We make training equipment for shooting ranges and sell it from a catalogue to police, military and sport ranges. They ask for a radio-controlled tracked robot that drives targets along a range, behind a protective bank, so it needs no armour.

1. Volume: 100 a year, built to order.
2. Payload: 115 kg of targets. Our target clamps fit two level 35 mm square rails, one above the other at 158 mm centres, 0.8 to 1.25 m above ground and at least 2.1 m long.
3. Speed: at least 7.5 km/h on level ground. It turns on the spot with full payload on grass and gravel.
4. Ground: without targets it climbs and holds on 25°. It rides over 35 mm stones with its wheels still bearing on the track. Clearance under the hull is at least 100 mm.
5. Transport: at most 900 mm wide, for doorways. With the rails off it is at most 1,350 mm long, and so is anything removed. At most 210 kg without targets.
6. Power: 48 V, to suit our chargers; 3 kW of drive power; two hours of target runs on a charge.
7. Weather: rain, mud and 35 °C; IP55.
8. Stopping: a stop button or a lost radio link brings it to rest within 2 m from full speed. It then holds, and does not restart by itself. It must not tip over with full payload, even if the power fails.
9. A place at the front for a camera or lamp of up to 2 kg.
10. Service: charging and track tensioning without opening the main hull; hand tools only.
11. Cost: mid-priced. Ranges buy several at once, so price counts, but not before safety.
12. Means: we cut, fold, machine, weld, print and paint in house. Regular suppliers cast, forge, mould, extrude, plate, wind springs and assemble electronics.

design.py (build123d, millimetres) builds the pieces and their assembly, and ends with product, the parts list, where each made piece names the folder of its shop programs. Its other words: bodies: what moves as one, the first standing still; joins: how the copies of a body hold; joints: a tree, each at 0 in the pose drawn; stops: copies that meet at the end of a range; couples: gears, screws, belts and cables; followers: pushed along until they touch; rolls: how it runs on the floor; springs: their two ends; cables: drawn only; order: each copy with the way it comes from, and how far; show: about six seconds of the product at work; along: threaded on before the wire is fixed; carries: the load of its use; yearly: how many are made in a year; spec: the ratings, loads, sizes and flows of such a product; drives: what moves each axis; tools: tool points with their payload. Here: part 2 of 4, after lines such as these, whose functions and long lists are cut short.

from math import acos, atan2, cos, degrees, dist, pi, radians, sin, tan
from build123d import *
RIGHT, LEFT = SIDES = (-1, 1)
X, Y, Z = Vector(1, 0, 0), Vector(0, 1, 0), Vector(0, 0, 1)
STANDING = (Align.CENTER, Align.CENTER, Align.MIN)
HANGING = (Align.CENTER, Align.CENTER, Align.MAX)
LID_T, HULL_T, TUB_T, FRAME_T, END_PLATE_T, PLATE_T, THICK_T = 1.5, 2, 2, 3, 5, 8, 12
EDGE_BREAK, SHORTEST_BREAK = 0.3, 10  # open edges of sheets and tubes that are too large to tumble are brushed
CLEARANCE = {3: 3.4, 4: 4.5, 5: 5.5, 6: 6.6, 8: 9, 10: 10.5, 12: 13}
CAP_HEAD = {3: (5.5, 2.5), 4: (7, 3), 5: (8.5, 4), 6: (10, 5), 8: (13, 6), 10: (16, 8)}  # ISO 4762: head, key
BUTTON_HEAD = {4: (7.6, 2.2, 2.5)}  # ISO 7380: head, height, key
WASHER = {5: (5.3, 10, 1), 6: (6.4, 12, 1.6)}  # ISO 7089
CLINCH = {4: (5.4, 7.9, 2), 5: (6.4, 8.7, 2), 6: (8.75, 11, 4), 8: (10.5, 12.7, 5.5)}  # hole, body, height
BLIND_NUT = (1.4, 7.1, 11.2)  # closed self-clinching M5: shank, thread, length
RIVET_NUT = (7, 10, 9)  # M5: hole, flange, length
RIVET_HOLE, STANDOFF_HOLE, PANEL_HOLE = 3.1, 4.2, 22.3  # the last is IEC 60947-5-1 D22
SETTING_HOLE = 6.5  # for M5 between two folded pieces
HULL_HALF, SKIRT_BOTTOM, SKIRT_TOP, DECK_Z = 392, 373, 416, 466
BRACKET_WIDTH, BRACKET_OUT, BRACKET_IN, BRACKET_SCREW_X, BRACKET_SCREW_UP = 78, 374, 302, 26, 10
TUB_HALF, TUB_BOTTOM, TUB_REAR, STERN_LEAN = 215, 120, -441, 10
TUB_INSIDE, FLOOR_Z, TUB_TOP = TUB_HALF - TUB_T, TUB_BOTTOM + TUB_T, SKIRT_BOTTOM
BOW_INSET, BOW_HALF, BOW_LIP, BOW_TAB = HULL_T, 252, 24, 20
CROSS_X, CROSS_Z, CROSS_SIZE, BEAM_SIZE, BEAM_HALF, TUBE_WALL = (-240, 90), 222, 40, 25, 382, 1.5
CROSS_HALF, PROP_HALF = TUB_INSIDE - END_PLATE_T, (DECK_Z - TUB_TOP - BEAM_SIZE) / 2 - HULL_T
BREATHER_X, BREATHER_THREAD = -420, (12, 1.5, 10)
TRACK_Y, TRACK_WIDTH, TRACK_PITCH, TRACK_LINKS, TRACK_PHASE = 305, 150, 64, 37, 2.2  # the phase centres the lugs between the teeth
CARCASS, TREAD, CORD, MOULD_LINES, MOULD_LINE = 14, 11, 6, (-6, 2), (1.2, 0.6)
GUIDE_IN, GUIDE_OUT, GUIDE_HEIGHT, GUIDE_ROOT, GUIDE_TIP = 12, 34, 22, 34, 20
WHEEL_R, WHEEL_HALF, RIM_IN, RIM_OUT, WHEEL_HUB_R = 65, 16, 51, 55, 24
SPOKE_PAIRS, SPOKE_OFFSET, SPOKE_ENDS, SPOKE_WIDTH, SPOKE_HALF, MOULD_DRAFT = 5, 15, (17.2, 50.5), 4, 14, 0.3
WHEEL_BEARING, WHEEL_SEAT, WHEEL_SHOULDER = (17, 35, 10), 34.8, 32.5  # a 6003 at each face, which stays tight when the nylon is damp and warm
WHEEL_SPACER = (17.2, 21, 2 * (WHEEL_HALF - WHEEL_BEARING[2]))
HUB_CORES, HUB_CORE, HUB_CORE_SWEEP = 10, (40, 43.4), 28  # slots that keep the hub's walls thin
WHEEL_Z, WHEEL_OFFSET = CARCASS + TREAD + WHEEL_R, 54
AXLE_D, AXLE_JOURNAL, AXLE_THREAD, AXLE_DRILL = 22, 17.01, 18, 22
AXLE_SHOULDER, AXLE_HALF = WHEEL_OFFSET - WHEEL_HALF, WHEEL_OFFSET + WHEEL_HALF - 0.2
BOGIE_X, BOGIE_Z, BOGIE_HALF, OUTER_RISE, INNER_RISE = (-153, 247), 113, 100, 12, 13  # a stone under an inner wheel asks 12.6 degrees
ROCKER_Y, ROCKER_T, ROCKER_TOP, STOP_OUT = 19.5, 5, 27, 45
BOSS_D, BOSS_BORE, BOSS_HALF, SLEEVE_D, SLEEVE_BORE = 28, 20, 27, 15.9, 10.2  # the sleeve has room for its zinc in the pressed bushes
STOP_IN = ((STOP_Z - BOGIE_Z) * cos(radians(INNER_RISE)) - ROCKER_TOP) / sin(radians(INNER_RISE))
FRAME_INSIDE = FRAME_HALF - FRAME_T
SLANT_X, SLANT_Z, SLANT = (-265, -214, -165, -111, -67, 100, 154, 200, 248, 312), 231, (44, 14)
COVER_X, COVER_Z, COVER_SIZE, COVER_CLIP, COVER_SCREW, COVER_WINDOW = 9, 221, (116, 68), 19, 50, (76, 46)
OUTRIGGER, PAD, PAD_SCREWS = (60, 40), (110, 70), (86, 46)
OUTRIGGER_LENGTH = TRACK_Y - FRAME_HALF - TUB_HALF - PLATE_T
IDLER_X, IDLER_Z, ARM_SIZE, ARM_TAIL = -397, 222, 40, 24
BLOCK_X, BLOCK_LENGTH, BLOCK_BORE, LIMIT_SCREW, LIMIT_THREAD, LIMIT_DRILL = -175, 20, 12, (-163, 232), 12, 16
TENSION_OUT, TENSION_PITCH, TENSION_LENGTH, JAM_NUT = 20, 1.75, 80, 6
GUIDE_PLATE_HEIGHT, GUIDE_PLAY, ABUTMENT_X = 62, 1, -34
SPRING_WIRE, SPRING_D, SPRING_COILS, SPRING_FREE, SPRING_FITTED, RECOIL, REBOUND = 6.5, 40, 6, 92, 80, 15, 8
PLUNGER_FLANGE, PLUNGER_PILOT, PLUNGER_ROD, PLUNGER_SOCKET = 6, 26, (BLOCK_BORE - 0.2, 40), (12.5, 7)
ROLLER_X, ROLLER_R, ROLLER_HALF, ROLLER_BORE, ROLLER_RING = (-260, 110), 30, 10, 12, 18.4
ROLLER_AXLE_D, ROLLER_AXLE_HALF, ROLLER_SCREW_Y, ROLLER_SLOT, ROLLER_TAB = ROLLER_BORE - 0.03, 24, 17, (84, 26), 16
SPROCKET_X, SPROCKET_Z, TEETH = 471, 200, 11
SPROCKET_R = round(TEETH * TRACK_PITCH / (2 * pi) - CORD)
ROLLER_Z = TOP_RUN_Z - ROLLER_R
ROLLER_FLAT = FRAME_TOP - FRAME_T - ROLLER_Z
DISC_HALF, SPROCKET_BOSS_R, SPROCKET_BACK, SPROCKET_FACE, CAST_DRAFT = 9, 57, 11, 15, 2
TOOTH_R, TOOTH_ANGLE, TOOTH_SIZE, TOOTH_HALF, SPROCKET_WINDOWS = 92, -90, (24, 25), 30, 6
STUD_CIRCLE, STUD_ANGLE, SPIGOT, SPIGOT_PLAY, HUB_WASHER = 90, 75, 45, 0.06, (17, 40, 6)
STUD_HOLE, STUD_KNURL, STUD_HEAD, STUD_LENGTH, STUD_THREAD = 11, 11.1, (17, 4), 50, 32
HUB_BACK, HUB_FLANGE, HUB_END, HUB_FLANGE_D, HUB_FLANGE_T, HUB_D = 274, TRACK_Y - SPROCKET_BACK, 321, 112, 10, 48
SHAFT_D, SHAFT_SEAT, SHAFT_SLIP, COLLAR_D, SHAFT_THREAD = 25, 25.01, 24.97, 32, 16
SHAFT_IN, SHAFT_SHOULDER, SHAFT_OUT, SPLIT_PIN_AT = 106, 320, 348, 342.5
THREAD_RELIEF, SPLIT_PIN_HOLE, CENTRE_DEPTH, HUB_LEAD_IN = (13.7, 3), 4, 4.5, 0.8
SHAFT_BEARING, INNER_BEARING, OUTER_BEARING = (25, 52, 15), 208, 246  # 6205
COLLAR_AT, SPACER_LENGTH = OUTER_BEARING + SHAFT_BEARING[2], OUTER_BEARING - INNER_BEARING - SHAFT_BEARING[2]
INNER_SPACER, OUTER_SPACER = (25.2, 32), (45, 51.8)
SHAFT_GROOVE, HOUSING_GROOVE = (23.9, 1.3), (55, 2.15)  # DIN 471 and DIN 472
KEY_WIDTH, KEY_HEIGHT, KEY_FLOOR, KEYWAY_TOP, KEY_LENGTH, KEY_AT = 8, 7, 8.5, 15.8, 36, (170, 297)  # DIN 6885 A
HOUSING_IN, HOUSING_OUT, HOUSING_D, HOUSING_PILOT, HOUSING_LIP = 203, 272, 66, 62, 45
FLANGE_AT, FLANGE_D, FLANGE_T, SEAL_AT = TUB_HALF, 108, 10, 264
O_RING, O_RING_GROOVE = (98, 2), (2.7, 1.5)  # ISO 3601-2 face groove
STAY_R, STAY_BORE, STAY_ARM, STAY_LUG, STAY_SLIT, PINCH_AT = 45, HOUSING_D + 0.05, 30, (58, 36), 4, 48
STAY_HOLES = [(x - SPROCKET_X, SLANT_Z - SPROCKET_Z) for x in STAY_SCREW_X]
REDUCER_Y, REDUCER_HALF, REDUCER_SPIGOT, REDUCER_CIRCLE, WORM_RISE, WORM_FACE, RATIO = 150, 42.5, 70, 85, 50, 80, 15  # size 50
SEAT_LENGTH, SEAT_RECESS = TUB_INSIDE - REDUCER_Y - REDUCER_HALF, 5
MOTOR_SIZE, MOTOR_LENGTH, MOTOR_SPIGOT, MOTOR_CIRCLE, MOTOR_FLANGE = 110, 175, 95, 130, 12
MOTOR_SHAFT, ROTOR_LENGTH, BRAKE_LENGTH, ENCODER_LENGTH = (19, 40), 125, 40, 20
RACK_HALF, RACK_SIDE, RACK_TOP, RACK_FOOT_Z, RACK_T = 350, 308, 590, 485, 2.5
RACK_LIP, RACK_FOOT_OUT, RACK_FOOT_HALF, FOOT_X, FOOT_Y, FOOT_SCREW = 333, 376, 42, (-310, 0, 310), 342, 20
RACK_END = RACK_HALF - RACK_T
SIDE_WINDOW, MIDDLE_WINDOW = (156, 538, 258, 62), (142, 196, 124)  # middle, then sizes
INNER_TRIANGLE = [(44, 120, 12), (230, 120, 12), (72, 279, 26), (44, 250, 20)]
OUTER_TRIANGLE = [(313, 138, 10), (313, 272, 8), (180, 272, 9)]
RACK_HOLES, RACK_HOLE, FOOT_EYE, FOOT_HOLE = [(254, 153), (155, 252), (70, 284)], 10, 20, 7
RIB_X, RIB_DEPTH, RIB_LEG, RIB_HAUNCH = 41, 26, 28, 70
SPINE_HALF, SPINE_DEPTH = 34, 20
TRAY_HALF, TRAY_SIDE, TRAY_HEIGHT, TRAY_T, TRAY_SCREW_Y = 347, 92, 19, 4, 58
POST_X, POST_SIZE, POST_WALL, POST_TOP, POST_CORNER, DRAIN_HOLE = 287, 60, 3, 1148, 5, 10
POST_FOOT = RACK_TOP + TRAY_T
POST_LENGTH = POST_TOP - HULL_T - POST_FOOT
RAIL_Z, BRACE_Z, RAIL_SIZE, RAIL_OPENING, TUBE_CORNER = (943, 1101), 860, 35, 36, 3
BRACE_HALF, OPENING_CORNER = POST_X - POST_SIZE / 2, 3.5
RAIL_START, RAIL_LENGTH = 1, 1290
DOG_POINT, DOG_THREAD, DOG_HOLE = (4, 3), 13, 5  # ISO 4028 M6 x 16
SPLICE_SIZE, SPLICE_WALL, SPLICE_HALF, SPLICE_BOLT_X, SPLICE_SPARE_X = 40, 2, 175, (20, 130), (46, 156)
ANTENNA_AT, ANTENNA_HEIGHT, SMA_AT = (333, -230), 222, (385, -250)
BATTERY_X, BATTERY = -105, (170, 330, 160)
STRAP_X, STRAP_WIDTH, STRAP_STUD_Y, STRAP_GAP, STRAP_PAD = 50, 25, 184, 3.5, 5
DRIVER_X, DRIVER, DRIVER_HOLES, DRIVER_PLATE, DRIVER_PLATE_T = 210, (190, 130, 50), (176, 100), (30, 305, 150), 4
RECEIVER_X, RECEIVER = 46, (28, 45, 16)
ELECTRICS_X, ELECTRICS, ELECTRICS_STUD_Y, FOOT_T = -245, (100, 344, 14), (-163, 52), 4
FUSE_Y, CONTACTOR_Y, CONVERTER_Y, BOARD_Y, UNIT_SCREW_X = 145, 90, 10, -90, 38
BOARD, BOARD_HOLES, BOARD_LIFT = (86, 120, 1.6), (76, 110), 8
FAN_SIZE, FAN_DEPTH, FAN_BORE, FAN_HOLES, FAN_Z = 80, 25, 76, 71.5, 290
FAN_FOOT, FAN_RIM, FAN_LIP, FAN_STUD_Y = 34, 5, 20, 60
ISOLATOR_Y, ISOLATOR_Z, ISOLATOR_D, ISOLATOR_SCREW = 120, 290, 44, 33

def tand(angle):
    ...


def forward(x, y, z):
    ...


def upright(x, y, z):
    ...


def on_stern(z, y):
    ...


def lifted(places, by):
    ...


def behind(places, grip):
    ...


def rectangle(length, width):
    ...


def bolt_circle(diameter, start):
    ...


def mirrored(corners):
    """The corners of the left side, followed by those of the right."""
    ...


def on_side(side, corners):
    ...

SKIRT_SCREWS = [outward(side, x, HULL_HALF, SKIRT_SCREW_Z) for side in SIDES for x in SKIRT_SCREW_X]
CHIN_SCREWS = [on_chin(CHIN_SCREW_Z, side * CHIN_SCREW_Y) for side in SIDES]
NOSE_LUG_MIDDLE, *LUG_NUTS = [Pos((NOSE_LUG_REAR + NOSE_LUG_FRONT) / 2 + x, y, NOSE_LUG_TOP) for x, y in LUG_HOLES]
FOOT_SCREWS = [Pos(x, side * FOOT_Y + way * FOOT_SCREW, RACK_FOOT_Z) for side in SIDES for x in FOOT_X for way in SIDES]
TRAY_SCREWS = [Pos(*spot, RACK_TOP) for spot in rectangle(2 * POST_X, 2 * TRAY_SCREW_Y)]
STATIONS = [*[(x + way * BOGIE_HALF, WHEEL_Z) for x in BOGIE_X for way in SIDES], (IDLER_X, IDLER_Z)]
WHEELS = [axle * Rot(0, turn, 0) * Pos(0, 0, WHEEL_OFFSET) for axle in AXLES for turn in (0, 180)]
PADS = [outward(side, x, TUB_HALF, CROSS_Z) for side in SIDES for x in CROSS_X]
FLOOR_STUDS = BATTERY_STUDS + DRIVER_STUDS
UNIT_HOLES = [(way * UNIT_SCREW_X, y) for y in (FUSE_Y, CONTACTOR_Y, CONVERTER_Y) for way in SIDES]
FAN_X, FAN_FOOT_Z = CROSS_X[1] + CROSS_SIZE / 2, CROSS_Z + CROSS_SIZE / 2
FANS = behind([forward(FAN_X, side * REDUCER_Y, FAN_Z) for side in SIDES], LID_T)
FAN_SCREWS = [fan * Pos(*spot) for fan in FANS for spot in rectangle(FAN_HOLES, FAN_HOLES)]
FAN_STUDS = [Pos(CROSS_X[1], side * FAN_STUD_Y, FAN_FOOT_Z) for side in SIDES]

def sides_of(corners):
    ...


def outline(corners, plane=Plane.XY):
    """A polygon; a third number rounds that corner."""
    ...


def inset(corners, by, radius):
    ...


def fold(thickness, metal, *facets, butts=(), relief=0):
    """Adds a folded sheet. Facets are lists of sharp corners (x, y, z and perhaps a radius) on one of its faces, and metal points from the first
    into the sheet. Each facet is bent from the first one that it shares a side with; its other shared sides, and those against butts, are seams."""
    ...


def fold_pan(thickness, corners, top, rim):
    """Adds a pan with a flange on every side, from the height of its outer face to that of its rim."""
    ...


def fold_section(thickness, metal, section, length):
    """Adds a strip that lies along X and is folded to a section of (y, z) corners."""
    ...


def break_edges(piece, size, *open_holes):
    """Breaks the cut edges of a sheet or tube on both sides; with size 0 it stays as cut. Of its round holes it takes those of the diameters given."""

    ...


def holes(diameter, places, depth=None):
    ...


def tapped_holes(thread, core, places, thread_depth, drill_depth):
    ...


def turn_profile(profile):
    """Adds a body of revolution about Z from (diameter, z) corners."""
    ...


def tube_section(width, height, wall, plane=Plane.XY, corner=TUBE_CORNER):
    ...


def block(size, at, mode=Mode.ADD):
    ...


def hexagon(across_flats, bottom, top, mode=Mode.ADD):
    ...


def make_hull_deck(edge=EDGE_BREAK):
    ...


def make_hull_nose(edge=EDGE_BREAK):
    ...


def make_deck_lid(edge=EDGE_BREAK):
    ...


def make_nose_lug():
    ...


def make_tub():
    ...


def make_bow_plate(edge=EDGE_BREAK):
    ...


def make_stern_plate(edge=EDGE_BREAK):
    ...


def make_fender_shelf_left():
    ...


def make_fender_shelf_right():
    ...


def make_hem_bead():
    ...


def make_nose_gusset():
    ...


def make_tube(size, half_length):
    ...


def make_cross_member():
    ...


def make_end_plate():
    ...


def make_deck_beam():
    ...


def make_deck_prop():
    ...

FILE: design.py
def make_housing_stay(stock=0):
    """A split clamp on an arm, tightened last, that takes the track's pull from the bearing housing into the frame. With stock in its bore it is the blank."""
    tail, knee = STAY_HOLES[0][0] - STAY_ARM / 2, STAY_HOLES[1][0] + STAY_ARM / 2
    (reach, jaws), low = STAY_LUG, STAY_R - STAY_ARM
    with BuildPart() as stay:
        with BuildSketch():
            add(outline([(tail, low, 8), (knee, low, 30), (0, -low), (0, STAY_R), (tail, STAY_R, 8)]))
            add(outline(mirrored([(0, jaws / 2), (reach, jaws / 2, 3)])))
            Circle(STAY_R)
        extrude(amount=THICK_T / 2, both=True)
        Hole(STAY_BORE / 2 - stock)
        if not stock:
            Box(reach, STAY_SLIT, THICK_T, align=(Align.MIN, Align.CENTER, Align.CENTER), mode=Mode.SUBTRACT)
            holes(8, STAY_HOLES)
            holes(CLEARANCE[6], [upright(PINCH_AT, -jaws / 2, 0)], jaws / 2)
            holes(6, [upright(PINCH_AT, jaws / 2, 0)], jaws / 2)
    return stay.part


def make_roller_axle():
    with BuildPart() as axle:  # its flats lie under the frame's web
        Cylinder(ROLLER_AXLE_D / 2, 2 * ROLLER_AXLE_HALF)
        chamfer(axle.edges().filter_by(GeomType.CIRCLE), 0.5)
        for start in (-ROLLER_AXLE_HALF, ROLLER_HALF):
            block((ROLLER_BORE, ROLLER_BORE, ROLLER_AXLE_HALF - ROLLER_HALF), (0, ROLLER_FLAT + ROLLER_BORE / 2, start), Mode.SUBTRACT)
        holes(4, [upright(0, 0, way * ROLLER_SCREW_Y) for way in SIDES])
    return axle.part


def make_frame_cover():
    with BuildPart() as cover:
        with BuildSketch() as face:
            Rectangle(*COVER_SIZE)
            chamfer(face.vertices(), COVER_CLIP)
            fillet(face.vertices(), 5)
            with GridLocations(46, 0, 2, 1):
                SlotOverall(*SLANT, rotation=45, mode=Mode.SUBTRACT)
        extrude(amount=HULL_T)
        holes(CLEARANCE[4], [(way * COVER_SCREW, 0) for way in SIDES])
    return cover.part


def make_outrigger():
    with BuildPart() as outrigger:
        extrude(tube_section(*OUTRIGGER, FRAME_T, corner=POST_CORNER), OUTRIGGER_LENGTH)
    return outrigger.part


def make_frame_pad():
    with BuildPart() as pad:
        with BuildSketch():
            RectangleRounded(*PAD, 10)
            SlotOverall(44, 24, mode=Mode.SUBTRACT)
        extrude(amount=PLATE_T)
        holes(8, rectangle(*PAD_SCREWS))
    return pad.part


def make_guide_plate():
    with BuildPart() as plate:
        with BuildSketch():
            RectangleRounded(2 * FRAME_INSIDE, GUIDE_PLATE_HEIGHT, 2)
            RectangleRounded(ARM_SIZE + GUIDE_PLAY, ARM_SIZE + GUIDE_PLAY, 4, mode=Mode.SUBTRACT)
        extrude(amount=PLATE_T)
    return plate.part


def make_abutment():
    with BuildPart() as plate:
        with BuildSketch():
            RectangleRounded(2 * FRAME_INSIDE, ARM_SIZE, 2)
        extrude(amount=THICK_T)
        Hole(12 / 2)
    return plate.part


def make_bogie_stop():
    with BuildPart() as plate:
        with BuildSketch():
            RectangleRounded(STOP_OUT + STOP_IN, 2 * FRAME_INSIDE, 2)
            Circle(15, mode=Mode.SUBTRACT)  # lets mud through
        extrude(amount=PLATE_T)
    return plate.part


def make_idler_arm():
    with BuildPart() as arm:
        extrude(tube_section(ARM_SIZE, ARM_SIZE, FRAME_T, Plane.YZ.offset(-ARM_TAIL), POST_CORNER), BLOCK_X - IDLER_X + ARM_TAIL)
        holes(AXLE_D, [upright(0, 0, 0)])
    return arm.part


def make_spring_block():
    with BuildPart() as seat:
        Box(ARM_SIZE, ARM_SIZE, BLOCK_LENGTH, align=STANDING)
        fillet(seat.edges().filter_by(Axis.Z), POST_CORNER)
        Hole(BLOCK_BORE / 2)
        limit = [Location((way * ARM_SIZE / 2, LIMIT_SCREW[1] - IDLER_Z, LIMIT_SCREW[0] - BLOCK_X), (0, 90, 0)) for way in SIDES]
        tapped_holes(6, 5, limit, LIMIT_THREAD, LIMIT_DRILL)
    return seat.part


PLUNGER_STOP = RECOIL - SPRING_FITTED - PLUNGER_FLANGE
PLUNGER_TIP = PLUNGER_STOP - PLUNGER_ROD[1]
PLUNGER_STEM = [(PLUNGER_ROD[0] - 2, PLUNGER_TIP), (PLUNGER_ROD[0], PLUNGER_TIP + 1), (PLUNGER_ROD[0], PLUNGER_STOP), (PLUNGER_PILOT - 2, PLUNGER_STOP),
                (PLUNGER_PILOT, PLUNGER_STOP + 1), (PLUNGER_PILOT, -PLUNGER_FLANGE), (SPRING_D - 1, -PLUNGER_FLANGE), (SPRING_D, 0.5 - PLUNGER_FLANGE)]


def make_spring_plunger():
    with BuildPart() as plunger:  # the tension screw pushes it; it guides the spring, and its shoulder ends the recoil
        turn_profile([(0, PLUNGER_TIP), *PLUNGER_STEM, (SPRING_D, -0.5), (SPRING_D - 1, 0), (0, 0)])
        Hole(PLUNGER_SOCKET[0] / 2, PLUNGER_SOCKET[1])
    return plunger.part


def make_recoil_spring():
    return make_ring(SPRING_D - 2 * SPRING_WIRE, SPRING_D, SPRING_FITTED)


def make_rocker():
    drop = WHEEL_Z - BOGIE_Z
    end = [(BOGIE_HALF + 21, drop + 14, 10), (BOGIE_HALF + 21, drop - 19, 14), (BOGIE_HALF - 20, drop - 19, 14), (BOGIE_HALF - 40, drop, 14)]  # passes the track's guides
    with BuildPart() as rocker:
        extrude(outline([(0, ROCKER_TOP), (80, ROCKER_TOP, 10), *end, (0, drop)]), ROCKER_T / 2, both=True)
        extrude(outline([(19, -14, 2), (54, -14, 3), (54, 15, 2)]), ROCKER_T, both=True, mode=Mode.SUBTRACT)
        holes(AXLE_D + 0.1, [(BOGIE_HALF, drop)])
        mirror(about=Plane.YZ)
        Hole(BOSS_D / 2 + 0.1)
    return rocker.part


def make_pivot_boss():
    return make_ring(BOSS_BORE, BOSS_D, 2 * BOSS_HALF, edge=0.5)


def make_pivot_sleeve():
    return make_ring(SLEEVE_BORE, SLEEVE_D, 2 * FRAME_INSIDE, edge=0.5)


def make_pivot_bush():
    with BuildPart() as bush:
        turn_profile([(16, -16), (19, -16), (BOSS_BORE + 0.04, -15), (BOSS_BORE + 0.04, 0), (27, 0), (27, 2.8), (16, 2.8)])
    return bush.part


AXLE_END = [(AXLE_JOURNAL - 1, AXLE_HALF), (AXLE_JOURNAL, AXLE_HALF - 1), (AXLE_JOURNAL, AXLE_SHOULDER), (AXLE_D - 1.1, AXLE_SHOULDER),
            (AXLE_D - 0.1, AXLE_SHOULDER - 0.5), (AXLE_D - 0.1, 0)]


def make_axle():
    with BuildPart() as axle:
        turn_profile([(0, AXLE_HALF), *AXLE_END, (0, 0)])
        tapped_holes(8, 6.8, [(0, 0, AXLE_HALF)], AXLE_THREAD, AXLE_DRILL)
        mirror(about=Plane.XY)
    return axle.part


WHEEL_BORE = [(WHEEL_SEAT + 1, WHEEL_HALF), (WHEEL_SEAT, WHEEL_HALF - 0.5), (WHEEL_SEAT, WHEEL_SPACER[2] / 2)]


def make_wheel(machined=True):
    shoulder = WHEEL_SPACER[2] / 2
    seat = WHEEL_BORE if machined else [(WHEEL_SEAT - 0.5, WHEEL_HALF), (WHEEL_SEAT - 1, shoulder)]
    hub, inside, outside, draft = 2 * WHEEL_HUB_R, 2 * RIM_IN, 2 * RIM_OUT, 2 * MOULD_DRAFT
    with BuildPart() as wheel:
        with BuildPart(mode=Mode.PRIVATE) as spoke:
            extrude(outline(rectangle(SPOKE_ENDS[1] - SPOKE_ENDS[0], SPOKE_WIDTH)), SPOKE_HALF, both=True, taper=1)
        with PolarLocations(0, SPOKE_PAIRS, start_angle=90):
            with Locations(*[(sum(SPOKE_ENDS) / 2, way * SPOKE_OFFSET) for way in SIDES]):
                add(spoke.part)
        turn_profile([(hub, 0), (hub - draft, WHEEL_HALF), *seat, (WHEEL_SHOULDER + 0.3, shoulder), (WHEEL_SHOULDER, 0)])
        mirror(about=Plane.XY)
        turn_profile([(inside, 0), (inside + draft, WHEEL_HALF, 1), (outside - draft, WHEEL_HALF), (outside, 0),
                      (outside - draft, -WHEEL_HALF), (inside + draft, -WHEEL_HALF, 1)])
        with BuildPart(mode=Mode.PRIVATE) as core:
            near, far = (diameter / 2 for diameter in HUB_CORE)
            slot = [(near, 0), (near - MOULD_DRAFT, WHEEL_HALF), (far + MOULD_DRAFT, WHEEL_HALF), (far, 0)]
            revolve(outline(slot, Plane.XZ), Axis.Z)
            wedge = [(0, 0), *mirrored([(RIM_IN, RIM_IN * tand(HUB_CORE_SWEEP / 2))])]
            extrude(outline(wedge), WHEEL_HALF, taper=-1, mode=Mode.INTERSECT)
            mirror(about=Plane.XY)
        with PolarLocations(0, HUB_CORES):
            add(core.part, mode=Mode.SUBTRACT)
    return wheel.part


TYRE_TREAD = [(2 * (WHEEL_R - MOULD_DRAFT), WHEEL_HALF, 4), (2 * WHEEL_R, 0), (2 * (WHEEL_R - MOULD_DRAFT), -WHEEL_HALF, 4)]


def make_tyre():
    seat, draft = 2 * RIM_OUT, 2 * MOULD_DRAFT
    with BuildPart() as tyre:
        turn_profile([(seat, 0), (seat - draft, WHEEL_HALF), *TYRE_TREAD, (seat - draft, -WHEEL_HALF)])
    return tyre.part


def track_wraps():
    """Centre, radius, first angle and sweep of each arc that the track's inside lies on, from the rear roller round to the sprocket."""
    rounds = [((ROLLER_X[0], ROLLER_Z), ROLLER_R), *[(STATIONS[k], WHEEL_R) for k in (4, 0, 3)], ((SPROCKET_X, SPROCKET_Z), SPROCKET_R)]
    leaves = [degrees(atan2(b[1] - a[1], b[0] - a[0]) - acos((ra - rb) / dist(a, b))) for (a, ra), (b, rb) in sides_of(rounds)]
    return [(Vector(centre), radius, leaves[k - 1], (leaves[k] - leaves[k - 1]) % 360) for k, (centre, radius) in enumerate(rounds)]


def on_wrap(wrap, angle, lift=0):
    return wrap[0] + X.rotate(Axis.Z, angle) * (wrap[1] + lift)


def track_loop(lift):
    with BuildSketch() as loop:
        with BuildLine():
            for wrap, following in sides_of(track_wraps()):
                arc = CenterArc(wrap[0], wrap[1] + lift, wrap[2], wrap[3])
                Line(arc @ 1, on_wrap(following, following[2], lift))
        make_face()
    return loop.sketch


def track_links():
    """A place on the track's inside for each pitch of its cords; Z points out through the tread."""
    wraps, places, run = track_wraps(), [], -TRACK_PHASE
    pitch = track_loop(CORD).wire().length / TRACK_LINKS
    for before, wrap in zip([wraps[-1], *wraps], wraps):
        start, end = on_wrap(before, wrap[2]), on_wrap(wrap, wrap[2])
        straight, curved = (end - start).length, radians(wrap[3]) * (wrap[1] + CORD)
        while len(places) < TRACK_LINKS and (ahead := len(places) * pitch - run) < straight + curved:
            angle = wrap[2] + wrap[3] * max(ahead - straight, 0) / curved
            point = start + (end - start) * ahead / straight if ahead < straight else on_wrap(wrap, angle)
            places.append(Plane(point, x_dir=X.rotate(Axis.Z, angle - 90), z_dir=X.rotate(Axis.Z, angle)).location)
        run += straight + curved
    return places


def make_track():
    edge = TRACK_WIDTH / 2 - 0.5
    cleat = [(-13, edge), (9, edge), (7, 52), (14, 40), (25, 36), (25, 18), (12, 18), (12, 3), (-8, 3), (-6, 36), (-13, 48)]
    guide = [(-GUIDE_ROOT / 2, 0.5), (GUIDE_ROOT / 2, 0.5), (GUIDE_TIP / 2, -GUIDE_HEIGHT), (-GUIDE_TIP / 2, -GUIDE_HEIGHT)]
    with BuildPart() as link:
        crown = [corner[:2] for corner in inset(cleat, 5, 0)]
        loft([outline(cleat, Plane.XY.offset(CARCASS - 5)), outline(crown, Plane.XY.offset(CARCASS + TREAD))], ruled=True)
        extrude(outline(guide, Plane.XZ.offset(GUIDE_IN)), GUIDE_OUT - GUIDE_IN)
        mirror(about=Plane.XZ)
    (width, depth), side = MOULD_LINE, TRACK_WIDTH / 2
    groove = [(GUIDE_OUT + 1, -1), (side + 1, -1), (side + 1, CARCASS - 1), (side - depth, CARCASS - 1), (side - depth, depth), (GUIDE_OUT + 1, depth)]
    with BuildPart() as mould_lines:
        for x in MOULD_LINES:
            extrude(outline(groove, Plane.YZ.offset(x)), width / 2, both=True)
        mirror(about=Plane.XZ)
    outside, inside, links = track_loop(CARCASS), track_loop(0), track_links()
    with BuildPart() as track:
        extrude(outside, TRACK_WIDTH / 2, both=True)
        extrude(inside, TRACK_WIDTH / 2, both=True, mode=Mode.SUBTRACT)
        with Locations(*links):
            add(link.part)
            add(mould_lines.part, mode=Mode.SUBTRACT)
    return track.part


# Drives


def make_sprocket(stock=0):
    """With stock on the faces of its boss it is the raw casting, which has no holes."""
    rim, boss, lean = 2 * SPROCKET_R, 2 * SPROCKET_BOSS_R, 2 * tand(CAST_DRAFT)
    face, back = SPROCKET_FACE + stock, SPROCKET_BACK + stock
    with BuildPart() as sprocket:
        turn_profile([(0, face), (boss - face * lean, face), (boss - DISC_HALF * lean, DISC_HALF, 1.5), (rim - DISC_HALF * lean, DISC_HALF), (rim, 0),
                      (rim - DISC_HALF * lean, -DISC_HALF), (boss - DISC_HALF * lean, -DISC_HALF, 1.5), (boss - back * lean, -back), (0, -back)])
        with BuildSketch():
            with PolarLocations(TOOTH_R, TEETH, start_angle=TOOTH_ANGLE):
                RectangleRounded(*TOOTH_SIZE, 5)
        extrude(amount=TOOTH_HALF, both=True, taper=CAST_DRAFT)
        window = [(61, -24), (61, 24), (78, 6), (78, -6)]
        for k in range(SPROCKET_WINDOWS):
            plane = Plane.XY.rotated((0, 0, k * 360 / SPROCKET_WINDOWS))
            mouths = [outline(inset(window, 0, 3.5), plane.offset(way * (DISC_HALF + 0.1))) for way in SIDES]
            loft([mouths[0], outline(inset(window, 0.5, 3), plane), mouths[1]], ruled=True, mode=Mode.SUBTRACT)
        if not stock:
            with Locations(Location((0, 0, -back), (180, 0, 0))):
                CounterSinkHole(SPIGOT / 2, SPIGOT / 2 + 1, counter_sink_angle=90)
            holes(CLEARANCE[10], bolt_circle(STUD_CIRCLE, STUD_ANGLE))
    return sprocket.part


HUB_FRONT = [(SPIGOT - SPIGOT_PLAY - 2, HUB_END), (SPIGOT - SPIGOT_PLAY, HUB_END - 1), (SPIGOT - SPIGOT_PLAY, HUB_FLANGE), (HUB_FLANGE_D - 1, HUB_FLANGE),
             (HUB_FLANGE_D, HUB_FLANGE - 0.5)]
HUB_REAR = [(HUB_D - 2, HUB_BACK), (HUB_D, HUB_BACK + 1), (HUB_D, HUB_FLANGE - HUB_FLANGE_T), (HUB_FLANGE_D - 1, HUB_FLANGE - HUB_FLANGE_T),
            (HUB_FLANGE_D, HUB_FLANGE - HUB_FLANGE_T + 0.5)]


def make_sprocket_hub():
    with BuildPart() as hub:
        turn_profile([*HUB_FRONT, *reversed(HUB_REAR), (SHAFT_D, HUB_BACK), (SHAFT_D, HUB_END)])
        chamfer(hub.edges().filter_by(GeomType.CIRCLE).group_by(SortBy.RADIUS)[0], HUB_LEAD_IN)
        block((KEY_WIDTH, KEYWAY_TOP, HUB_END - HUB_BACK), (0, KEYWAY_TOP / 2, HUB_BACK), Mode.SUBTRACT)
        holes(STUD_HOLE, [(*spot, HUB_FLANGE) for spot in bolt_circle(STUD_CIRCLE, STUD_ANGLE)], HUB_FLANGE_T)
    return hub.part


SHAFT_INNER_END = [(SHAFT_SLIP - 2, SHAFT_IN), (SHAFT_SLIP, SHAFT_IN + 1), (SHAFT_SLIP, INNER_BEARING - 6), (SHAFT_SEAT, INNER_BEARING - 5), (SHAFT_SEAT, COLLAR_AT),
                   (COLLAR_D, COLLAR_AT)]
SHAFT_OUTER_END = [(SHAFT_THREAD - 2.4, SHAFT_OUT), (SHAFT_THREAD, SHAFT_OUT - 1.2), (SHAFT_THREAD, SHAFT_SHOULDER), (SHAFT_SLIP - 2, SHAFT_SHOULDER),
                   (SHAFT_SLIP, SHAFT_SHOULDER - 1), (SHAFT_SLIP, HUB_BACK), (COLLAR_D - 1, HUB_BACK), (COLLAR_D, HUB_BACK - 1.5)]


def make_drive_shaft():
    with BuildPart() as shaft:
        turn_profile([(0, SHAFT_IN), *SHAFT_INNER_END, *reversed(SHAFT_OUTER_END), (0, SHAFT_OUT)])
        for (root, width), start in ((SHAFT_GROOVE, INNER_BEARING - SHAFT_GROOVE[1]), (THREAD_RELIEF, SHAFT_SHOULDER)):
            with BuildSketch(Plane.XY.offset(start)):
                Circle(COLLAR_D / 2)
                Circle(root / 2, mode=Mode.SUBTRACT)
            extrude(amount=width, mode=Mode.SUBTRACT)
        with BuildSketch(Plane.XZ.offset(-KEY_FLOOR)):
            with Locations(*[(0, at) for at in KEY_AT]):
                SlotOverall(KEY_LENGTH, KEY_WIDTH, rotation=90)
        extrude(amount=-KEY_HEIGHT, mode=Mode.SUBTRACT)
        holes(SPLIT_PIN_HOLE, [forward(0, 0, SPLIT_PIN_AT)], SHAFT_THREAD)
        with Locations((0, 0, SHAFT_IN)):
            Cone(CENTRE_DEPTH * tand(30), 0, CENTRE_DEPTH, align=STANDING, mode=Mode.SUBTRACT)
    return shaft.part


HOUSING_FRONT = [(HOUSING_D - 2, HOUSING_OUT), (HOUSING_D, HOUSING_OUT - 1), (HOUSING_D, FLANGE_AT + FLANGE_T), (FLANGE_D - 1, FLANGE_AT + FLANGE_T),
                 (FLANGE_D, FLANGE_AT + FLANGE_T - 0.5)]
HOUSING_REAR = [(HOUSING_PILOT - 2.05, HOUSING_IN), (HOUSING_PILOT - 0.05, HOUSING_IN + 1), (HOUSING_PILOT - 0.05, FLANGE_AT), (FLANGE_D - 1, FLANGE_AT),
                (FLANGE_D, FLANGE_AT + 0.5)]
HOUSING_BORE = [(SHAFT_BEARING[1] + 1, HOUSING_OUT), (SHAFT_BEARING[1], HOUSING_OUT - 1), (SHAFT_BEARING[1], INNER_BEARING), (HOUSING_LIP, INNER_BEARING),
                (HOUSING_LIP, HOUSING_IN)]


def make_bearing_housing():
    with BuildPart() as housing:
        turn_profile([*HOUSING_FRONT, *reversed(HOUSING_REAR), *reversed(HOUSING_BORE)])
        with Locations((0, 0, COLLAR_AT)):
            Cylinder(HOUSING_GROOVE[0] / 2, HOUSING_GROOVE[1], align=STANDING, mode=Mode.SUBTRACT)
        with BuildSketch(Plane.XY.offset(FLANGE_AT)):
            Circle(O_RING[0] / 2 + O_RING_GROOVE[0])
            Circle(O_RING[0] / 2, mode=Mode.SUBTRACT)
        extrude(amount=O_RING_GROOVE[1], mode=Mode.SUBTRACT)
        holes(CLEARANCE[8], [(*spot, FLANGE_AT) for spot in bolt_circle(REDUCER_CIRCLE, 45)], FLANGE_T)
    return housing.part


SEAT_BORE = [(REDUCER_SPIGOT + 1, 0), (REDUCER_SPIGOT, 0.5), (REDUCER_SPIGOT, SEAT_RECESS), (HOUSING_PILOT, SEAT_RECESS), (HOUSING_PILOT, SEAT_LENGTH - 0.5),
             (HOUSING_PILOT + 1, SEAT_LENGTH)]


def make_reducer_seat():
    with BuildPart() as seat:
        turn_profile([*SEAT_BORE, (FLANGE_D - 1, SEAT_LENGTH), (FLANGE_D, SEAT_LENGTH - 0.5), (FLANGE_D, 0.5), (FLANGE_D - 1, 0)])
        holes(CLEARANCE[8], bolt_circle(REDUCER_CIRCLE, 45))
    return seat.part


def make_o_ring():
    with BuildPart() as ring:  # drawn round, into the wall that squeezes it by a quarter
        Torus(sum(O_RING) / 2, O_RING[1] / 2)
    return ring.part


def make_inner_spacer():
    return make_ring(*INNER_SPACER, SPACER_LENGTH, edge=0.5)


def make_outer_spacer():
    return make_ring(*OUTER_SPACER, SPACER_LENGTH, edge=0.5)


WORM_PLANE = Plane((-WORM_FACE, WORM_RISE, 0), x_dir=-Z, z_dir=X)


def make_reducer_case():
    with BuildPart() as case:
        extrude(outline([(-60, -60, 14), (60, -60, 22), (60, 84, 8), (-60, 84, 8)]), REDUCER_HALF, both=True)
        Cylinder(REDUCER_SPIGOT / 2 - 0.02, 2 * REDUCER_HALF + 7)
        with BuildSketch(WORM_PLANE):
            RectangleRounded(MOTOR_SIZE, MOTOR_SIZE, 6)
        extrude(amount=14)
        with Locations(WORM_PLANE):
            Cylinder(32, 22, align=STANDING)
            Hole(MOTOR_SPIGOT / 2, 4)
            Hole(14.05, 12)
            with Locations((0, 0, 12)):
                Cylinder(15.05, 118, align=STANDING, mode=Mode.SUBTRACT)
        with Locations(*[(0, 84, z) for z in range(-30, 31, 12)]):
            Box(100, 10, 6, mode=Mode.SUBTRACT)
        Cylinder(37, 30, mode=Mode.SUBTRACT)
        Hole(20.05)
        holes(8, [(*spot, way * REDUCER_HALF) for way in SIDES for spot in bolt_circle(REDUCER_CIRCLE, 45)], 15)
        holes(8, [WORM_PLANE.location * Pos(*spot) for spot in bolt_circle(MOTOR_CIRCLE, 45)], 14)
    return case.part


def make_reducer_wheel():
    with BuildPart() as wheel:
        Cylinder(20, 92)
        Cylinder(34.5, 29.8)
        Hole(SHAFT_D / 2)
        block((KEY_WIDTH, KEYWAY_TOP, 92), (0, KEYWAY_TOP / 2, -46), Mode.SUBTRACT)
    return wheel.part


def make_reducer_worm():
    bore, depth = MOTOR_SHAFT[0], MOTOR_SHAFT[1] + 2
    with BuildPart() as worm:
        turn_profile([(bore, 5), (28, 5), (28, 12.1), (30, 12.1), (30, 129.9), (0, 129.9), (0, depth), (bore, depth)])
        block((6, 12.3, depth), (0, 12.3 / 2, 0), Mode.SUBTRACT)
    return worm.part


def make_motor_stator():
    with BuildPart() as stator:
        with BuildSketch():
            RectangleRounded(MOTOR_SIZE, MOTOR_SIZE, 6)
        extrude(amount=-MOTOR_FLANGE)
        with BuildSketch() as barrel:
            Rectangle(MOTOR_SIZE, MOTOR_SIZE)
            chamfer(barrel.vertices(), 30)
        extrude(amount=-MOTOR_LENGTH)
        Cylinder(MOTOR_SPIGOT / 2 - 0.02, 3, align=STANDING)
        block((40, 14, 52), (0, MOTOR_SIZE / 2 + 7, -140))
        with Locations((0, 0, -MOTOR_LENGTH / 2)):
            Cylinder(28.5, ROTOR_LENGTH + 0.2, mode=Mode.SUBTRACT)
        Hole(10.03)
        holes(CLEARANCE[8], bolt_circle(MOTOR_CIRCLE, 45))
    return stator.part


def make_motor_rotor():
    (shaft, reach), tail = MOTOR_SHAFT, -MOTOR_LENGTH - BRAKE_LENGTH - 10
    with BuildPart() as rotor:
        turn_profile([(0, reach), (shaft - 2, reach), (shaft, reach - 1), (shaft, 3), (20, 3), (20, tail), (0, tail)])
        with Locations((0, 0, -MOTOR_LENGTH / 2)):
            Cylinder(28, ROTOR_LENGTH)
        with Locations((0, 0, -MOTOR_LENGTH - 8)):
            Cylinder(34, 6)
        block((6, 6, 28), (0, 9, 8))
    return rotor.part


def make_motor_brake():
    with BuildPart() as brake:
        turn_profile([(70, 0), (92, 0), (92, -BRAKE_LENGTH, 3), (21, -BRAKE_LENGTH), (21, -11.2), (70, -11.2)])
    return brake.part


def make_motor_encoder():
    with BuildPart() as encoder:
        turn_profile([(21, 0), (60, 0), (60, -ENCODER_LENGTH, 3), (0, -ENCODER_LENGTH), (0, -11), (21, -11)])
    return encoder.part


# Rack


def middle_windows():
    with BuildSketch() as windows:
        with GridLocations(2 * MIDDLE_WINDOW[0], 0, 2, 1):
            RectangleRounded(*MIDDLE_WINDOW[1:], 10)
        with GridLocations(POST_X, 0, 3, 1):
            Circle(DRAIN_HOLE / 2)  # the outer two drain the posts through tray and base
    return windows.sketch

def make_rack_base(edge=EDGE_BREAK):
    foot_z = RACK_FOOT_Z + RACK_T
    eaves, knees = ([(way * RACK_END, RACK_SIDE, z) for way in SIDES] for z in (RACK_TOP, foot_z))
    end_foot = FOOT_X[2] - RACK_FOOT_HALF
    toes = [(RACK_END, RACK_FOOT_OUT, 2), (end_foot, RACK_FOOT_OUT, 8), (end_foot, RACK_LIP, 8), (RACK_FOOT_HALF, RACK_LIP, 8), (RACK_FOOT_HALF, RACK_FOOT_OUT, 8)]
    flange = [*knees, *[(x, y, foot_z, r) for x, y, r in toes], *[(-x, y, foot_z, r) for x, y, r in reversed(toes)]]
    with BuildPart() as base:
        fold(RACK_T, -Z, mirrored(eaves), *[on_side(side, facet) for facet in ([*eaves, *reversed(knees)], flange) for side in SIDES])
        with BuildSketch(Plane.XY.offset(RACK_TOP)):
            add([outline(INNER_TRIANGLE), outline(OUTER_TRIANGLE)])
            with Locations(*RACK_HOLES):
                Circle(RACK_HOLE / 2)
            mirror(about=Plane.XZ)
            mirror(about=Plane.YZ)
            add(middle_windows())
        extrude(amount=-RACK_T, mode=Mode.SUBTRACT)
        with BuildSketch(Plane.XZ):
            with Locations(*[(way * SIDE_WINDOW[0], SIDE_WINDOW[1]) for way in SIDES]):
                RectangleRounded(*SIDE_WINDOW[2:], 4)
        extrude(amount=RACK_SIDE, both=True, mode=Mode.SUBTRACT)
        feet = [Pos(x, side * FOOT_Y, RACK_FOOT_Z) for side in SIDES for x in FOOT_X]
        holes(FOOT_EYE, feet, RACK_T)
        holes(FOOT_HOLE, FOOT_SCREWS + [foot * Pos(way * FOOT_SCREW, 0) for foot in feet for way in SIDES], RACK_T)
        holes(CLINCH[8][0], TRAY_SCREWS, RACK_T)
        break_edges(base, edge, RACK_HOLE, DRAIN_HOLE, FOOT_EYE, FOOT_HOLE)
    return base.part


def rib_arch(bottom):
    leg, lintel = RACK_SIDE - RIB_LEG, RACK_TOP - RIB_DEPTH
    return [(leg, bottom), (leg, lintel - RIB_HAUNCH / 2, 10), (leg - RIB_HAUNCH, lintel, 10), (0, lintel)]


def make_rack_end_rib(edge=EDGE_BREAK):
    gusset = [(RACK_SIDE, RACK_FOOT_Z + 26, 3), (RACK_FOOT_OUT - 2, RACK_FOOT_Z + 8, 3), (RACK_FOOT_OUT - 2, RACK_FOOT_Z)]
    with BuildPart() as rib:
        extrude(outline([(0, RACK_TOP), (RACK_SIDE, RACK_TOP, 2 * RACK_T), *gusset, *rib_arch(RACK_FOOT_Z)]), RACK_T / 2, both=True)
        mirror(about=Plane.YZ)
        break_edges(rib, edge)
    return rib.part


def make_rack_rib(edge=EDGE_BREAK):
    top, wall, bottom = RACK_TOP - RACK_T, RACK_SIDE - RACK_T, RACK_FOOT_Z + 8
    with BuildPart() as rib:
        extrude(outline([(0, top), (wall, top, 4), (wall, bottom), *rib_arch(bottom)]), RACK_T / 2, both=True)
        mirror(about=Plane.YZ)
        break_edges(rib, edge)
    return rib.part


SPINE_LENGTH = RACK_END - RIB_X - RACK_T / 2


def make_rack_spine(edge=EDGE_BREAK):
    with BuildPart() as spine:
        fold_section(HULL_T, Y, [(-SPINE_HALF, 0), (-SPINE_HALF, -SPINE_DEPTH), (SPINE_HALF, -SPINE_DEPTH), (SPINE_HALF, 0)], SPINE_LENGTH)
        with BuildSketch():
            with GridLocations(140, 0, 2, 1):
                SlotOverall(104, 32)
        extrude(amount=-SPINE_DEPTH, mode=Mode.SUBTRACT)
        break_edges(spine, edge)
    return spine.part


def make_post_tray(edge=EDGE_BREAK):
    with BuildPart() as tray:
        fold_pan(TRAY_T, rectangle(2 * TRAY_HALF, 2 * TRAY_SIDE), 0, TRAY_HEIGHT)
        extrude(middle_windows(), TRAY_T, mode=Mode.SUBTRACT)
        holes(CLEARANCE[8], rectangle(2 * POST_X, 2 * TRAY_SCREW_Y))
        break_edges(tray, edge, DRAIN_HOLE)
    return tray.part


def make_post(edge=EDGE_BREAK):
    with BuildPart() as post:
        extrude(tube_section(POST_SIZE, POST_SIZE, POST_WALL, corner=POST_CORNER), POST_LENGTH)
        with BuildSketch(Plane.YZ):
            with Locations(*[(0, z - POST_FOOT) for z in RAIL_Z]):
                RectangleRounded(RAIL_OPENING, RAIL_OPENING, OPENING_CORNER)
        extrude(amount=POST_SIZE, both=True, mode=Mode.SUBTRACT)
        holes(CLINCH[6][0], [upright(0, 0, z - POST_FOOT) for z in RAIL_Z])
        break_edges(post, edge)
    return post.part


def make_post_cap():
    with BuildPart() as cap:
        with BuildSketch():
            RectangleRounded(POST_SIZE - 2, POST_SIZE - 2, POST_CORNER - 1)
        extrude(amount=HULL_T)
    return cap.part


def make_brace():
    return make_tube(RAIL_SIZE, BRACE_HALF)


def make_rail():
    with BuildPart() as rail:
        extrude(tube_section(RAIL_SIZE, RAIL_SIZE, TUBE_WALL, Plane.YZ.offset(RAIL_START)), RAIL_LENGTH)
        holes(CLEARANCE[10], [upright(x, 0, 0) for x in SPLICE_BOLT_X])
        holes(DOG_HOLE, [upright(POST_X, 0, 0)])
    return rail.part


def make_rail_plug():
    with BuildPart() as plug:
        for wall, length in ((0, 3), (TUBE_WALL, -12)):
            with BuildSketch(Plane.YZ.offset(RAIL_START + RAIL_LENGTH)):
                RectangleRounded(RAIL_SIZE - 2 * wall, RAIL_SIZE - 2 * wall, TUBE_CORNER - wall)
            extrude(amount=length)
    return plug.part


def make_splice_sleeve(edge=EDGE_BREAK):
    with BuildPart() as sleeve:
        extrude(tube_section(SPLICE_SIZE, SPLICE_SIZE, SPLICE_WALL, Plane.YZ), SPLICE_HALF, both=True)
        holes(CLEARANCE[10], [upright(way * x, 0, 0) for way in SIDES for x in SPLICE_BOLT_X])
        holes(CLEARANCE[6], [upright(way * x, 0, 0) for way in SIDES for x in SPLICE_SPARE_X])
        break_edges(sleeve, edge, CLEARANCE[6])
    return sleeve.part


# Electrics


def make_battery_tray():
    half, end = BATTERY[0] / 2 + 2 * LID_T, STRAP_STUD_Y + 12
    with BuildPart() as tray:
        lips = [[(way * half, -end, 0), (way * half, end, 0), (way * half, end, 20, 4), (way * half, -end, 20, 4)] for way in SIDES]
        fold(LID_T, Z, [(*corner, 0) for corner in rectangle(2 * half, 2 * end)], *lips)
        with BuildSketch():
            RectangleRounded(BATTERY[0] - 60, BATTERY[1] - 60, 15)
        extrude(amount=LID_T, mode=Mode.SUBTRACT)
        holes(CLEARANCE[5], rectangle(2 * STRAP_X, 2 * STRAP_STUD_Y))
    return tray.part


STRAP_CORNER = (BATTERY[1] / 2 + STRAP_GAP, BATTERY[2] + STRAP_GAP)


def make_battery_strap():
    half = [(STRAP_STUD_Y + 12, 0), (STRAP_CORNER[0], 0), STRAP_CORNER]
    with BuildPart() as strap:
        fold_section(HULL_T, Z, [*half, *[(-y, z) for y, z in reversed(half)]], STRAP_WIDTH)
        holes(6, mirrored([(0, STRAP_STUD_Y)]))
    return strap.part


def make_battery_pad():
    side, top = STRAP_CORNER
    section = [(0, top), (side, top, HULL_T), (side, 20), (side - STRAP_PAD, 20), (side - STRAP_PAD, top - STRAP_PAD), (0, top - STRAP_PAD)]
    with BuildPart() as pad:  # the foam is drawn at its free thickness, into the battery that squeezes it
        extrude(outline(section, Plane.YZ), STRAP_WIDTH / 2, both=True)
        mirror(about=Plane.XZ)
    return pad.part


def make_driver_plate():
    rear, front, width = DRIVER_PLATE
    with BuildPart() as plate:
        extrude(outline(mirrored([(rear - DRIVER_X, width / 2, 8), (front - DRIVER_X, width / 2, 8)])), DRIVER_PLATE_T)
        holes(CLEARANCE[5], rectangle(*DRIVER_HOLES))
    return plate.part


def make_electrics_tray():
    length, width, height = ELECTRICS
    edge = [(-width / 2, 0), (width / 2, 0), (width / 2, -height, 4), (-width / 2, -height, 4)]
    with BuildPart() as tray:
        fold(HULL_T, -Z, [(*corner, 0) for corner in rectangle(length, width)], *[[(way * length / 2, *corner) for corner in edge] for way in SIDES])
        holes(SETTING_HOLE, [(CROSS_X[0] - ELECTRICS_X, y) for y in ELECTRICS_STUD_Y])
        holes(CLINCH[4][0], UNIT_HOLES)
        holes(STANDOFF_HOLE, [(x, BOARD_Y + y) for x, y in rectangle(*BOARD_HOLES)])
    return tray.part


def make_fan_bracket():
    inner, outer, top = REDUCER_Y - FAN_SIZE / 2 - FAN_RIM, REDUCER_Y + FAN_SIZE / 2 + FAN_RIM, FAN_Z + FAN_SIZE / 2 + FAN_RIM
    foot = mirrored([(FAN_X - FAN_FOOT, outer, FAN_FOOT_Z, 4), (FAN_X, outer, FAN_FOOT_Z)])
    wall = mirrored([(FAN_X, outer, FAN_FOOT_Z), (FAN_X, outer, top, 6), (FAN_X, inner, top, 6), (FAN_X, inner, FAN_FOOT_Z + FAN_LIP, 6)])
    with BuildPart() as bracket:
        fold(LID_T, Z, foot, wall)
        holes(FAN_BORE, FANS, LID_T)
        holes(CLINCH[4][0], FAN_SCREWS, LID_T)
        holes(SETTING_HOLE, FAN_STUDS, LID_T)
    return bracket.part


def make_fan():
    with BuildPart() as fan:  # its impeller is drawn still, as one with the frame
        with BuildSketch():
            RectangleRounded(FAN_SIZE, FAN_SIZE, 4)
            Circle(FAN_BORE / 2, mode=Mode.SUBTRACT)
            Circle(17)
        extrude(amount=FAN_DEPTH)
        with Locations((0, 0, FAN_DEPTH / 2)):
            with PolarLocations(27, 7):
                Box(23, 1.5, 20, rotation=(40, 0, 0))
        holes(CLEARANCE[4], rectangle(FAN_HOLES, FAN_HOLES))
    return fan.part


def make_breather():
    diameter, _, length = BREATHER_THREAD
    with BuildPart() as breather:
        hexagon(17, -5, 0)
        Cylinder(diameter / 2, length, align=STANDING)
    return breather.part


def make_interlock_board():
    with BuildPart() as board:
        Box(*BOARD, align=STANDING)
        holes(3.2, rectangle(*BOARD_HOLES))
    return board.part


def make_battery():
    with BuildPart() as battery:
        Box(*BATTERY, align=STANDING)
        fillet(battery.edges(), 4)
        block((36, 48, 16), (0, 100, BATTERY[2]))  # keyed power plug
        block((16, 24, 10), (0, -100, BATTERY[2]))  # keyed charging plug
    return battery.part


def make_motor_driver():
    length, width, height = DRIVER
    with BuildPart() as driver:
        Box(length, width, FOOT_T, align=STANDING)
        Box(length - 32, width, height - 10, align=STANDING)
        for x in (-67, 67):
            block((22, 110, height), (x, 0, 0))  # power and phase plugs
        for y in (-40, 40):
            block((10, 24, height), (47, y, 0))  # Hall and encoder plugs
        with Locations((-8, 0, 0)):
            with GridLocations(0, 12, 1, 10):
                Box(84, 3, height, align=STANDING)
        holes(CLEARANCE[5], rectangle(*DRIVER_HOLES))
    return driver.part


def mounting_foot(width):
    block((2 * UNIT_SCREW_X + 12, width, FOOT_T), (0, 0, 0))
    holes(CLEARANCE[4], [(way * UNIT_SCREW_X, 0) for way in SIDES])


def make_fuse():
    with BuildPart() as fuse:
        mounting_foot(26)
        Box(56, 26, 22, align=STANDING)
        with GridLocations(30, 0, 2, 1):
            Cylinder(5, 30, align=STANDING)
    return fuse.part


def make_contactor():
    with BuildPart() as contactor:
        mounting_foot(30)
        Cylinder(26, 52, align=STANDING)
        with GridLocations(24, 0, 2, 1):
            Cylinder(6, 60, align=STANDING)
        block((12, 8, 56), (0, -18, 0))  # coil plug
    return contactor.part


def make_converter():
    with BuildPart() as converter:
        mounting_foot(60)
        Box(62, 60, 24, align=STANDING)
        with GridLocations(8, 0, 8, 1):
            Box(2, 32, 32, align=STANDING)
        with GridLocations(0, 48, 1, 2):
            Box(40, 10, 32, align=STANDING)  # input and output plugs
    return converter.part


def make_receiver():
    with BuildPart() as receiver:
        Box(*RECEIVER, align=STANDING)
        fillet(receiver.edges().filter_by(Axis.Z), 3)
    return receiver.part


def make_isolator():
    with BuildPart() as isolator:
        with BuildSketch():
            RectangleRounded(56, 2 * ISOLATOR_SCREW + 16, 12)
        extrude(amount=FOOT_T)
        turn_profile([(0, -40), (ISOLATOR_D, -40, 2), (ISOLATOR_D, 12, 3), (0, 12)])
        block((42, 10, 14), (0, 0, 12))
        with GridLocations(0, 22, 1, 2):
            Cylinder(5, 50, align=HANGING)
        holes(CLEARANCE[5], mirrored([(0, ISOLATOR_SCREW)]))
    return isolator.part


def make_panel_device(head):
    with BuildPart() as device:  # M22 x 1 barrel
        turn_profile([(0, -30), (19, -30), (19, -14), (22, -14), (22, 0), *head, (0, head[-1][1])])
    return device.part


def make_antenna():
    with BuildPart() as antenna:
        turn_profile([(0, 0), (30, 0), (30, 5, 2), (10, 16, 4), (7, 30), (5, 70), (3, 72), (3, 110), (4.5, 112), (4.5, 190), (2, 192),
                      (2, ANTENNA_HEIGHT - 10), (4, ANTENNA_HEIGHT - 9), (4, ANTENNA_HEIGHT, 1), (0, ANTENNA_HEIGHT)])
    return antenna.part


def make_antenna_socket():
    with BuildPart() as socket:  # SMA, 1/4-36
        hexagon(8, 0, 8)
        Cylinder(2.5, 14, align=STANDING)
        Cylinder(6.35 / 2, 10, align=HANGING)
    return socket.part


def make_cable_clip():
    with BuildPart() as clip:
        Box(20, 44, 2, align=STANDING)
        Box(8, 40, 16, align=STANDING)
        block((8, 36, 12), (0, 0, 2), Mode.SUBTRACT)
    return clip.part


# Standard parts


def make_ring(bore, outside, length, edge=0):
    with BuildPart() as ring:
        Cylinder(outside / 2, length, align=STANDING)
        Hole(bore / 2)
        if edge:
            chamfer(ring.edges().filter_by(GeomType.CIRCLE), edge)
    return ring.part


def shank(thread, length):
    return [(0, -length), (thread - 1, -length), (thread, 0.5 - length), (thread, 0)]


def make_cap_screw(thread, length):
    head, key = CAP_HEAD[thread]
    with BuildPart() as screw:
        turn_profile([*shank(thread, length), (head, 0), (head, 0.9 * thread), (0.9 * head, thread), (0, thread)])
        hexagon(key, 0.45 * thread, thread, Mode.SUBTRACT)
    return screw.part


def make_button_screw(thread, length):
    head, height, key = BUTTON_HEAD[thread]
    with BuildPart() as screw:
        turn_profile([*shank(thread, length), (head, 0), (head, 0.2 * height), (0.65 * head, height, 2), (0, height)])
        hexagon(key, 0.4 * height, height, Mode.SUBTRACT)
    return screw.part


def make_set_screw():
    with BuildPart() as screw:
        Cylinder(6 / 2, DOG_THREAD, align=STANDING)
        Cylinder(DOG_POINT[0] / 2, DOG_POINT[1], align=HANGING)
        hexagon(3, DOG_THREAD - 3.5, DOG_THREAD, Mode.SUBTRACT)
    return screw.part


def make_wheel_stud():
    head, height = STUD_HEAD
    with BuildPart() as stud:  # the knurl is drawn plain
        turn_profile([*shank(10, STUD_LENGTH)[:-1], (10, -HUB_FLANGE_T), (STUD_KNURL, 1.5 - HUB_FLANGE_T), (STUD_KNURL, 0), (head, 0), (head, height, 1), (0, height)])
    return stud.part


def make_tension_screw():
    with BuildPart() as screw:
        turn_profile([*shank(12, TENSION_LENGTH), (0, 0)])
        hexagon(18, 0, 7.5)
    return screw.part


def make_nut(thread, across_flats, height, collar=0):
    with BuildPart() as nut:
        hexagon(across_flats, 0, height)
        if collar:
            Cylinder(0.46 * across_flats, collar, align=STANDING)
        Hole(thread / 2)
    return nut.part


def make_clinch_nut(thread):
    hole, body, height = CLINCH[thread]
    with BuildPart() as nut:
        turn_profile([(thread, -0.9), (hole, -0.9), (hole, 0), (body, 0), (body, height), (thread, height)])
    return nut.part


def make_blind_nut():
    (hole, body, height), (collar, depth, length) = CLINCH[5], BLIND_NUT
    with BuildPart() as nut:
        turn_profile([(5, -collar), (hole, -collar), (hole, 0), (body, 0), (body, height), (hole, height), (hole, length - collar, 1), (0, length - collar),
                      (0, depth - collar), (5, depth - collar)])
    return nut.part


def make_rivet_nut():
    hole, flange, length = RIVET_NUT
    with BuildPart() as nut:
        turn_profile([(5, 1), (flange, 1, 0.6), (flange, 0), (hole, 0), (hole, -HULL_T), (flange - 1, -HULL_T), (flange - 1, -HULL_T - 1), (hole, -HULL_T - 1),
                      (hole, -length), (5, -length)])
    return nut.part


def make_stud(thread, length):
    with BuildPart() as stud:
        turn_profile([(0, 0), (thread, 0), (thread, length - 0.6), (thread - 1.2, length), (0, length)])
    return stud.part


def make_wing_nut():
    with BuildPart() as nut:
        extrude(outline([(3, 2), (5, 2), (12.5, 9, 2), (12.5, 13, 2), (8, 13, 2), (3, 6)], Plane.XZ), 1, both=True)
        mirror(about=Plane.YZ)
        Cone(5, 4, 6.5, align=STANDING)
        Hole(5 / 2)
    return nut.part


def make_wheel_nut():
    with BuildPart() as nut:
        turn_profile([(0, 0), (21, 0), (21, 3), (16, 4), (16, 32, 5), (0, 32)])
        hexagon(17, 3, 20)
        Hole(10 / 2, 24)
    return nut.part


def make_castle_nut():
    with BuildPart() as nut:
        add(make_nut(SHAFT_THREAD, 24, 13, 19))
        with Locations((0, 0, 13)):
            with PolarLocations(0, 3):
                Box(24, 4.5, 6, align=STANDING, mode=Mode.SUBTRACT)
    return nut.part


def make_split_pin():
    with BuildPart() as pin:
        extrude(outline([(-11.2, 0), (-11.2, 4), (-9.6, 7), (-11.2, 7.9), (-13, 4.5), (-13, 0)]), 1.5, both=True)  # a leg, bent round the nut
        mirror(about=Plane.XZ)
        Cylinder(1.9, 25, rotation=(0, 90, 0))
        with Locations((14.5, 0, 0)):
            Cylinder(3.7, 3)
            Hole(1.5)
    return pin.part


def make_key():
    with BuildPart() as key:
        with BuildSketch(Plane.XZ.offset(-KEY_FLOOR)):
            SlotOverall(KEY_LENGTH, KEY_WIDTH, rotation=90)
        extrude(amount=-KEY_HEIGHT)
    return key.part


def make_circlip(bore, outside, thickness):
    with BuildPart() as clip:
        add(make_ring(bore, outside, thickness))
        block((bore / 5, outside, thickness), (0, outside / 2, 0), Mode.SUBTRACT)
    return clip.part


def make_rivet():
    with BuildPart() as rivet:
        turn_profile([(0, 1.8), (5.2, 1.8, 1.7), (5.2, 0), (3, 0), (3, -3), (5.2, -3), (5.2, -4.8, 1.7), (0, -4.8)])
    return rivet.part


if __name__ == "__main__":

    def at(places, piece):
        return [place * piece for place in places]

    cap_m5, blind_nut, clinch_m4, clinch_m6 = make_cap_screw(5, 8), make_blind_nut(), make_clinch_nut(4), make_clinch_nut(6)
    long_cap_m5, cap_m8 = make_cap_screw(5, 10), make_cap_screw(8, 16)
    wheel_bearings = [wheel * Pos(0, 0, along) for wheel in WHEELS for along in (-WHEEL_HALF, WHEEL_SPACER[2] / 2)]
    flush_head = [(26, 0), (26, 2, 1), (17, 2), (17, 3)]
    mushroom_head = [(29, 0), (29, 9), (18, 9), (18, 16), (40, 16), (40, 28, 8)]

    assembly = Compound(children=[
        Location() * make_tub(),  # Tub-1
        Location() * make_bow_plate(),  # Bow plate-1
        on_stern(ISOLATOR_Z, 0) * make_stern_plate(),  # Stern plate-1
        Location() * make_fender_shelf_right(),  # Fender shelf right-1
        Location() * make_fender_shelf_left(),  # Fender shelf left-1
        *at([upright(0, side * (BOW_HALF - 8) + HULL_T / 2, 0) for side in SIDES], make_nose_gusset()),  # Nose gusset
        *at([upright(x, 0, CROSS_Z) for x in CROSS_X], make_cross_member()),  # Cross member
        *at(behind(PADS, TUB_T), make_end_plate()),  # End plate
        *at([upright(x, 0, TUB_TOP + HULL_T + BEAM_SIZE / 2) for x in FOOT_X], make_deck_beam()),  # Deck beam
        *at([Pos(x, side * BRACKET_IN, DECK_Z - HULL_T - PROP_HALF) for x in FOOT_X for side in SIDES], make_deck_prop()),  # Deck prop
        *at(FLOOR_STUDS, make_stud(5, 18)),  # Floor stud
        *at(behind(SKIRT_SCREWS, 2 * HULL_T), blind_nut),  # Skirt nut
        *at(SKIRT_SCREWS, cap_m5),  # Skirt screw
        *at(behind(CHIN_SCREWS, BOW_INSET + TUB_T), make_clinch_nut(5)),  # Chin nut
        *at(CHIN_SCREWS, make_ring(*WASHER[5])),  # Chin washer
        *at(lifted(CHIN_SCREWS, WASHER[5][2]), long_cap_m5),  # Chin screw
        Pos(BREATHER_X, 0, TUB_BOTTOM) * make_breather(),  # Breather-1
        Pos(BREATHER_X, 0, FLOOR_Z) * make_nut(BREATHER_THREAD[0], 15, 3),  # Breather nut-1
        Location() * make_hem_bead(),  # Hem bead-1

        Location() * make_hull_deck(),  # Hull deck-1
        Location() * make_hull_nose(),  # Hull nose-1
        Location() * make_nose_lug(),  # Nose lug-1
        *at(LUG_NUTS, make_rivet_nut()),  # Lug nut
        Pos(0, 0, DECK_Z) * make_deck_lid(),  # Deck lid-1
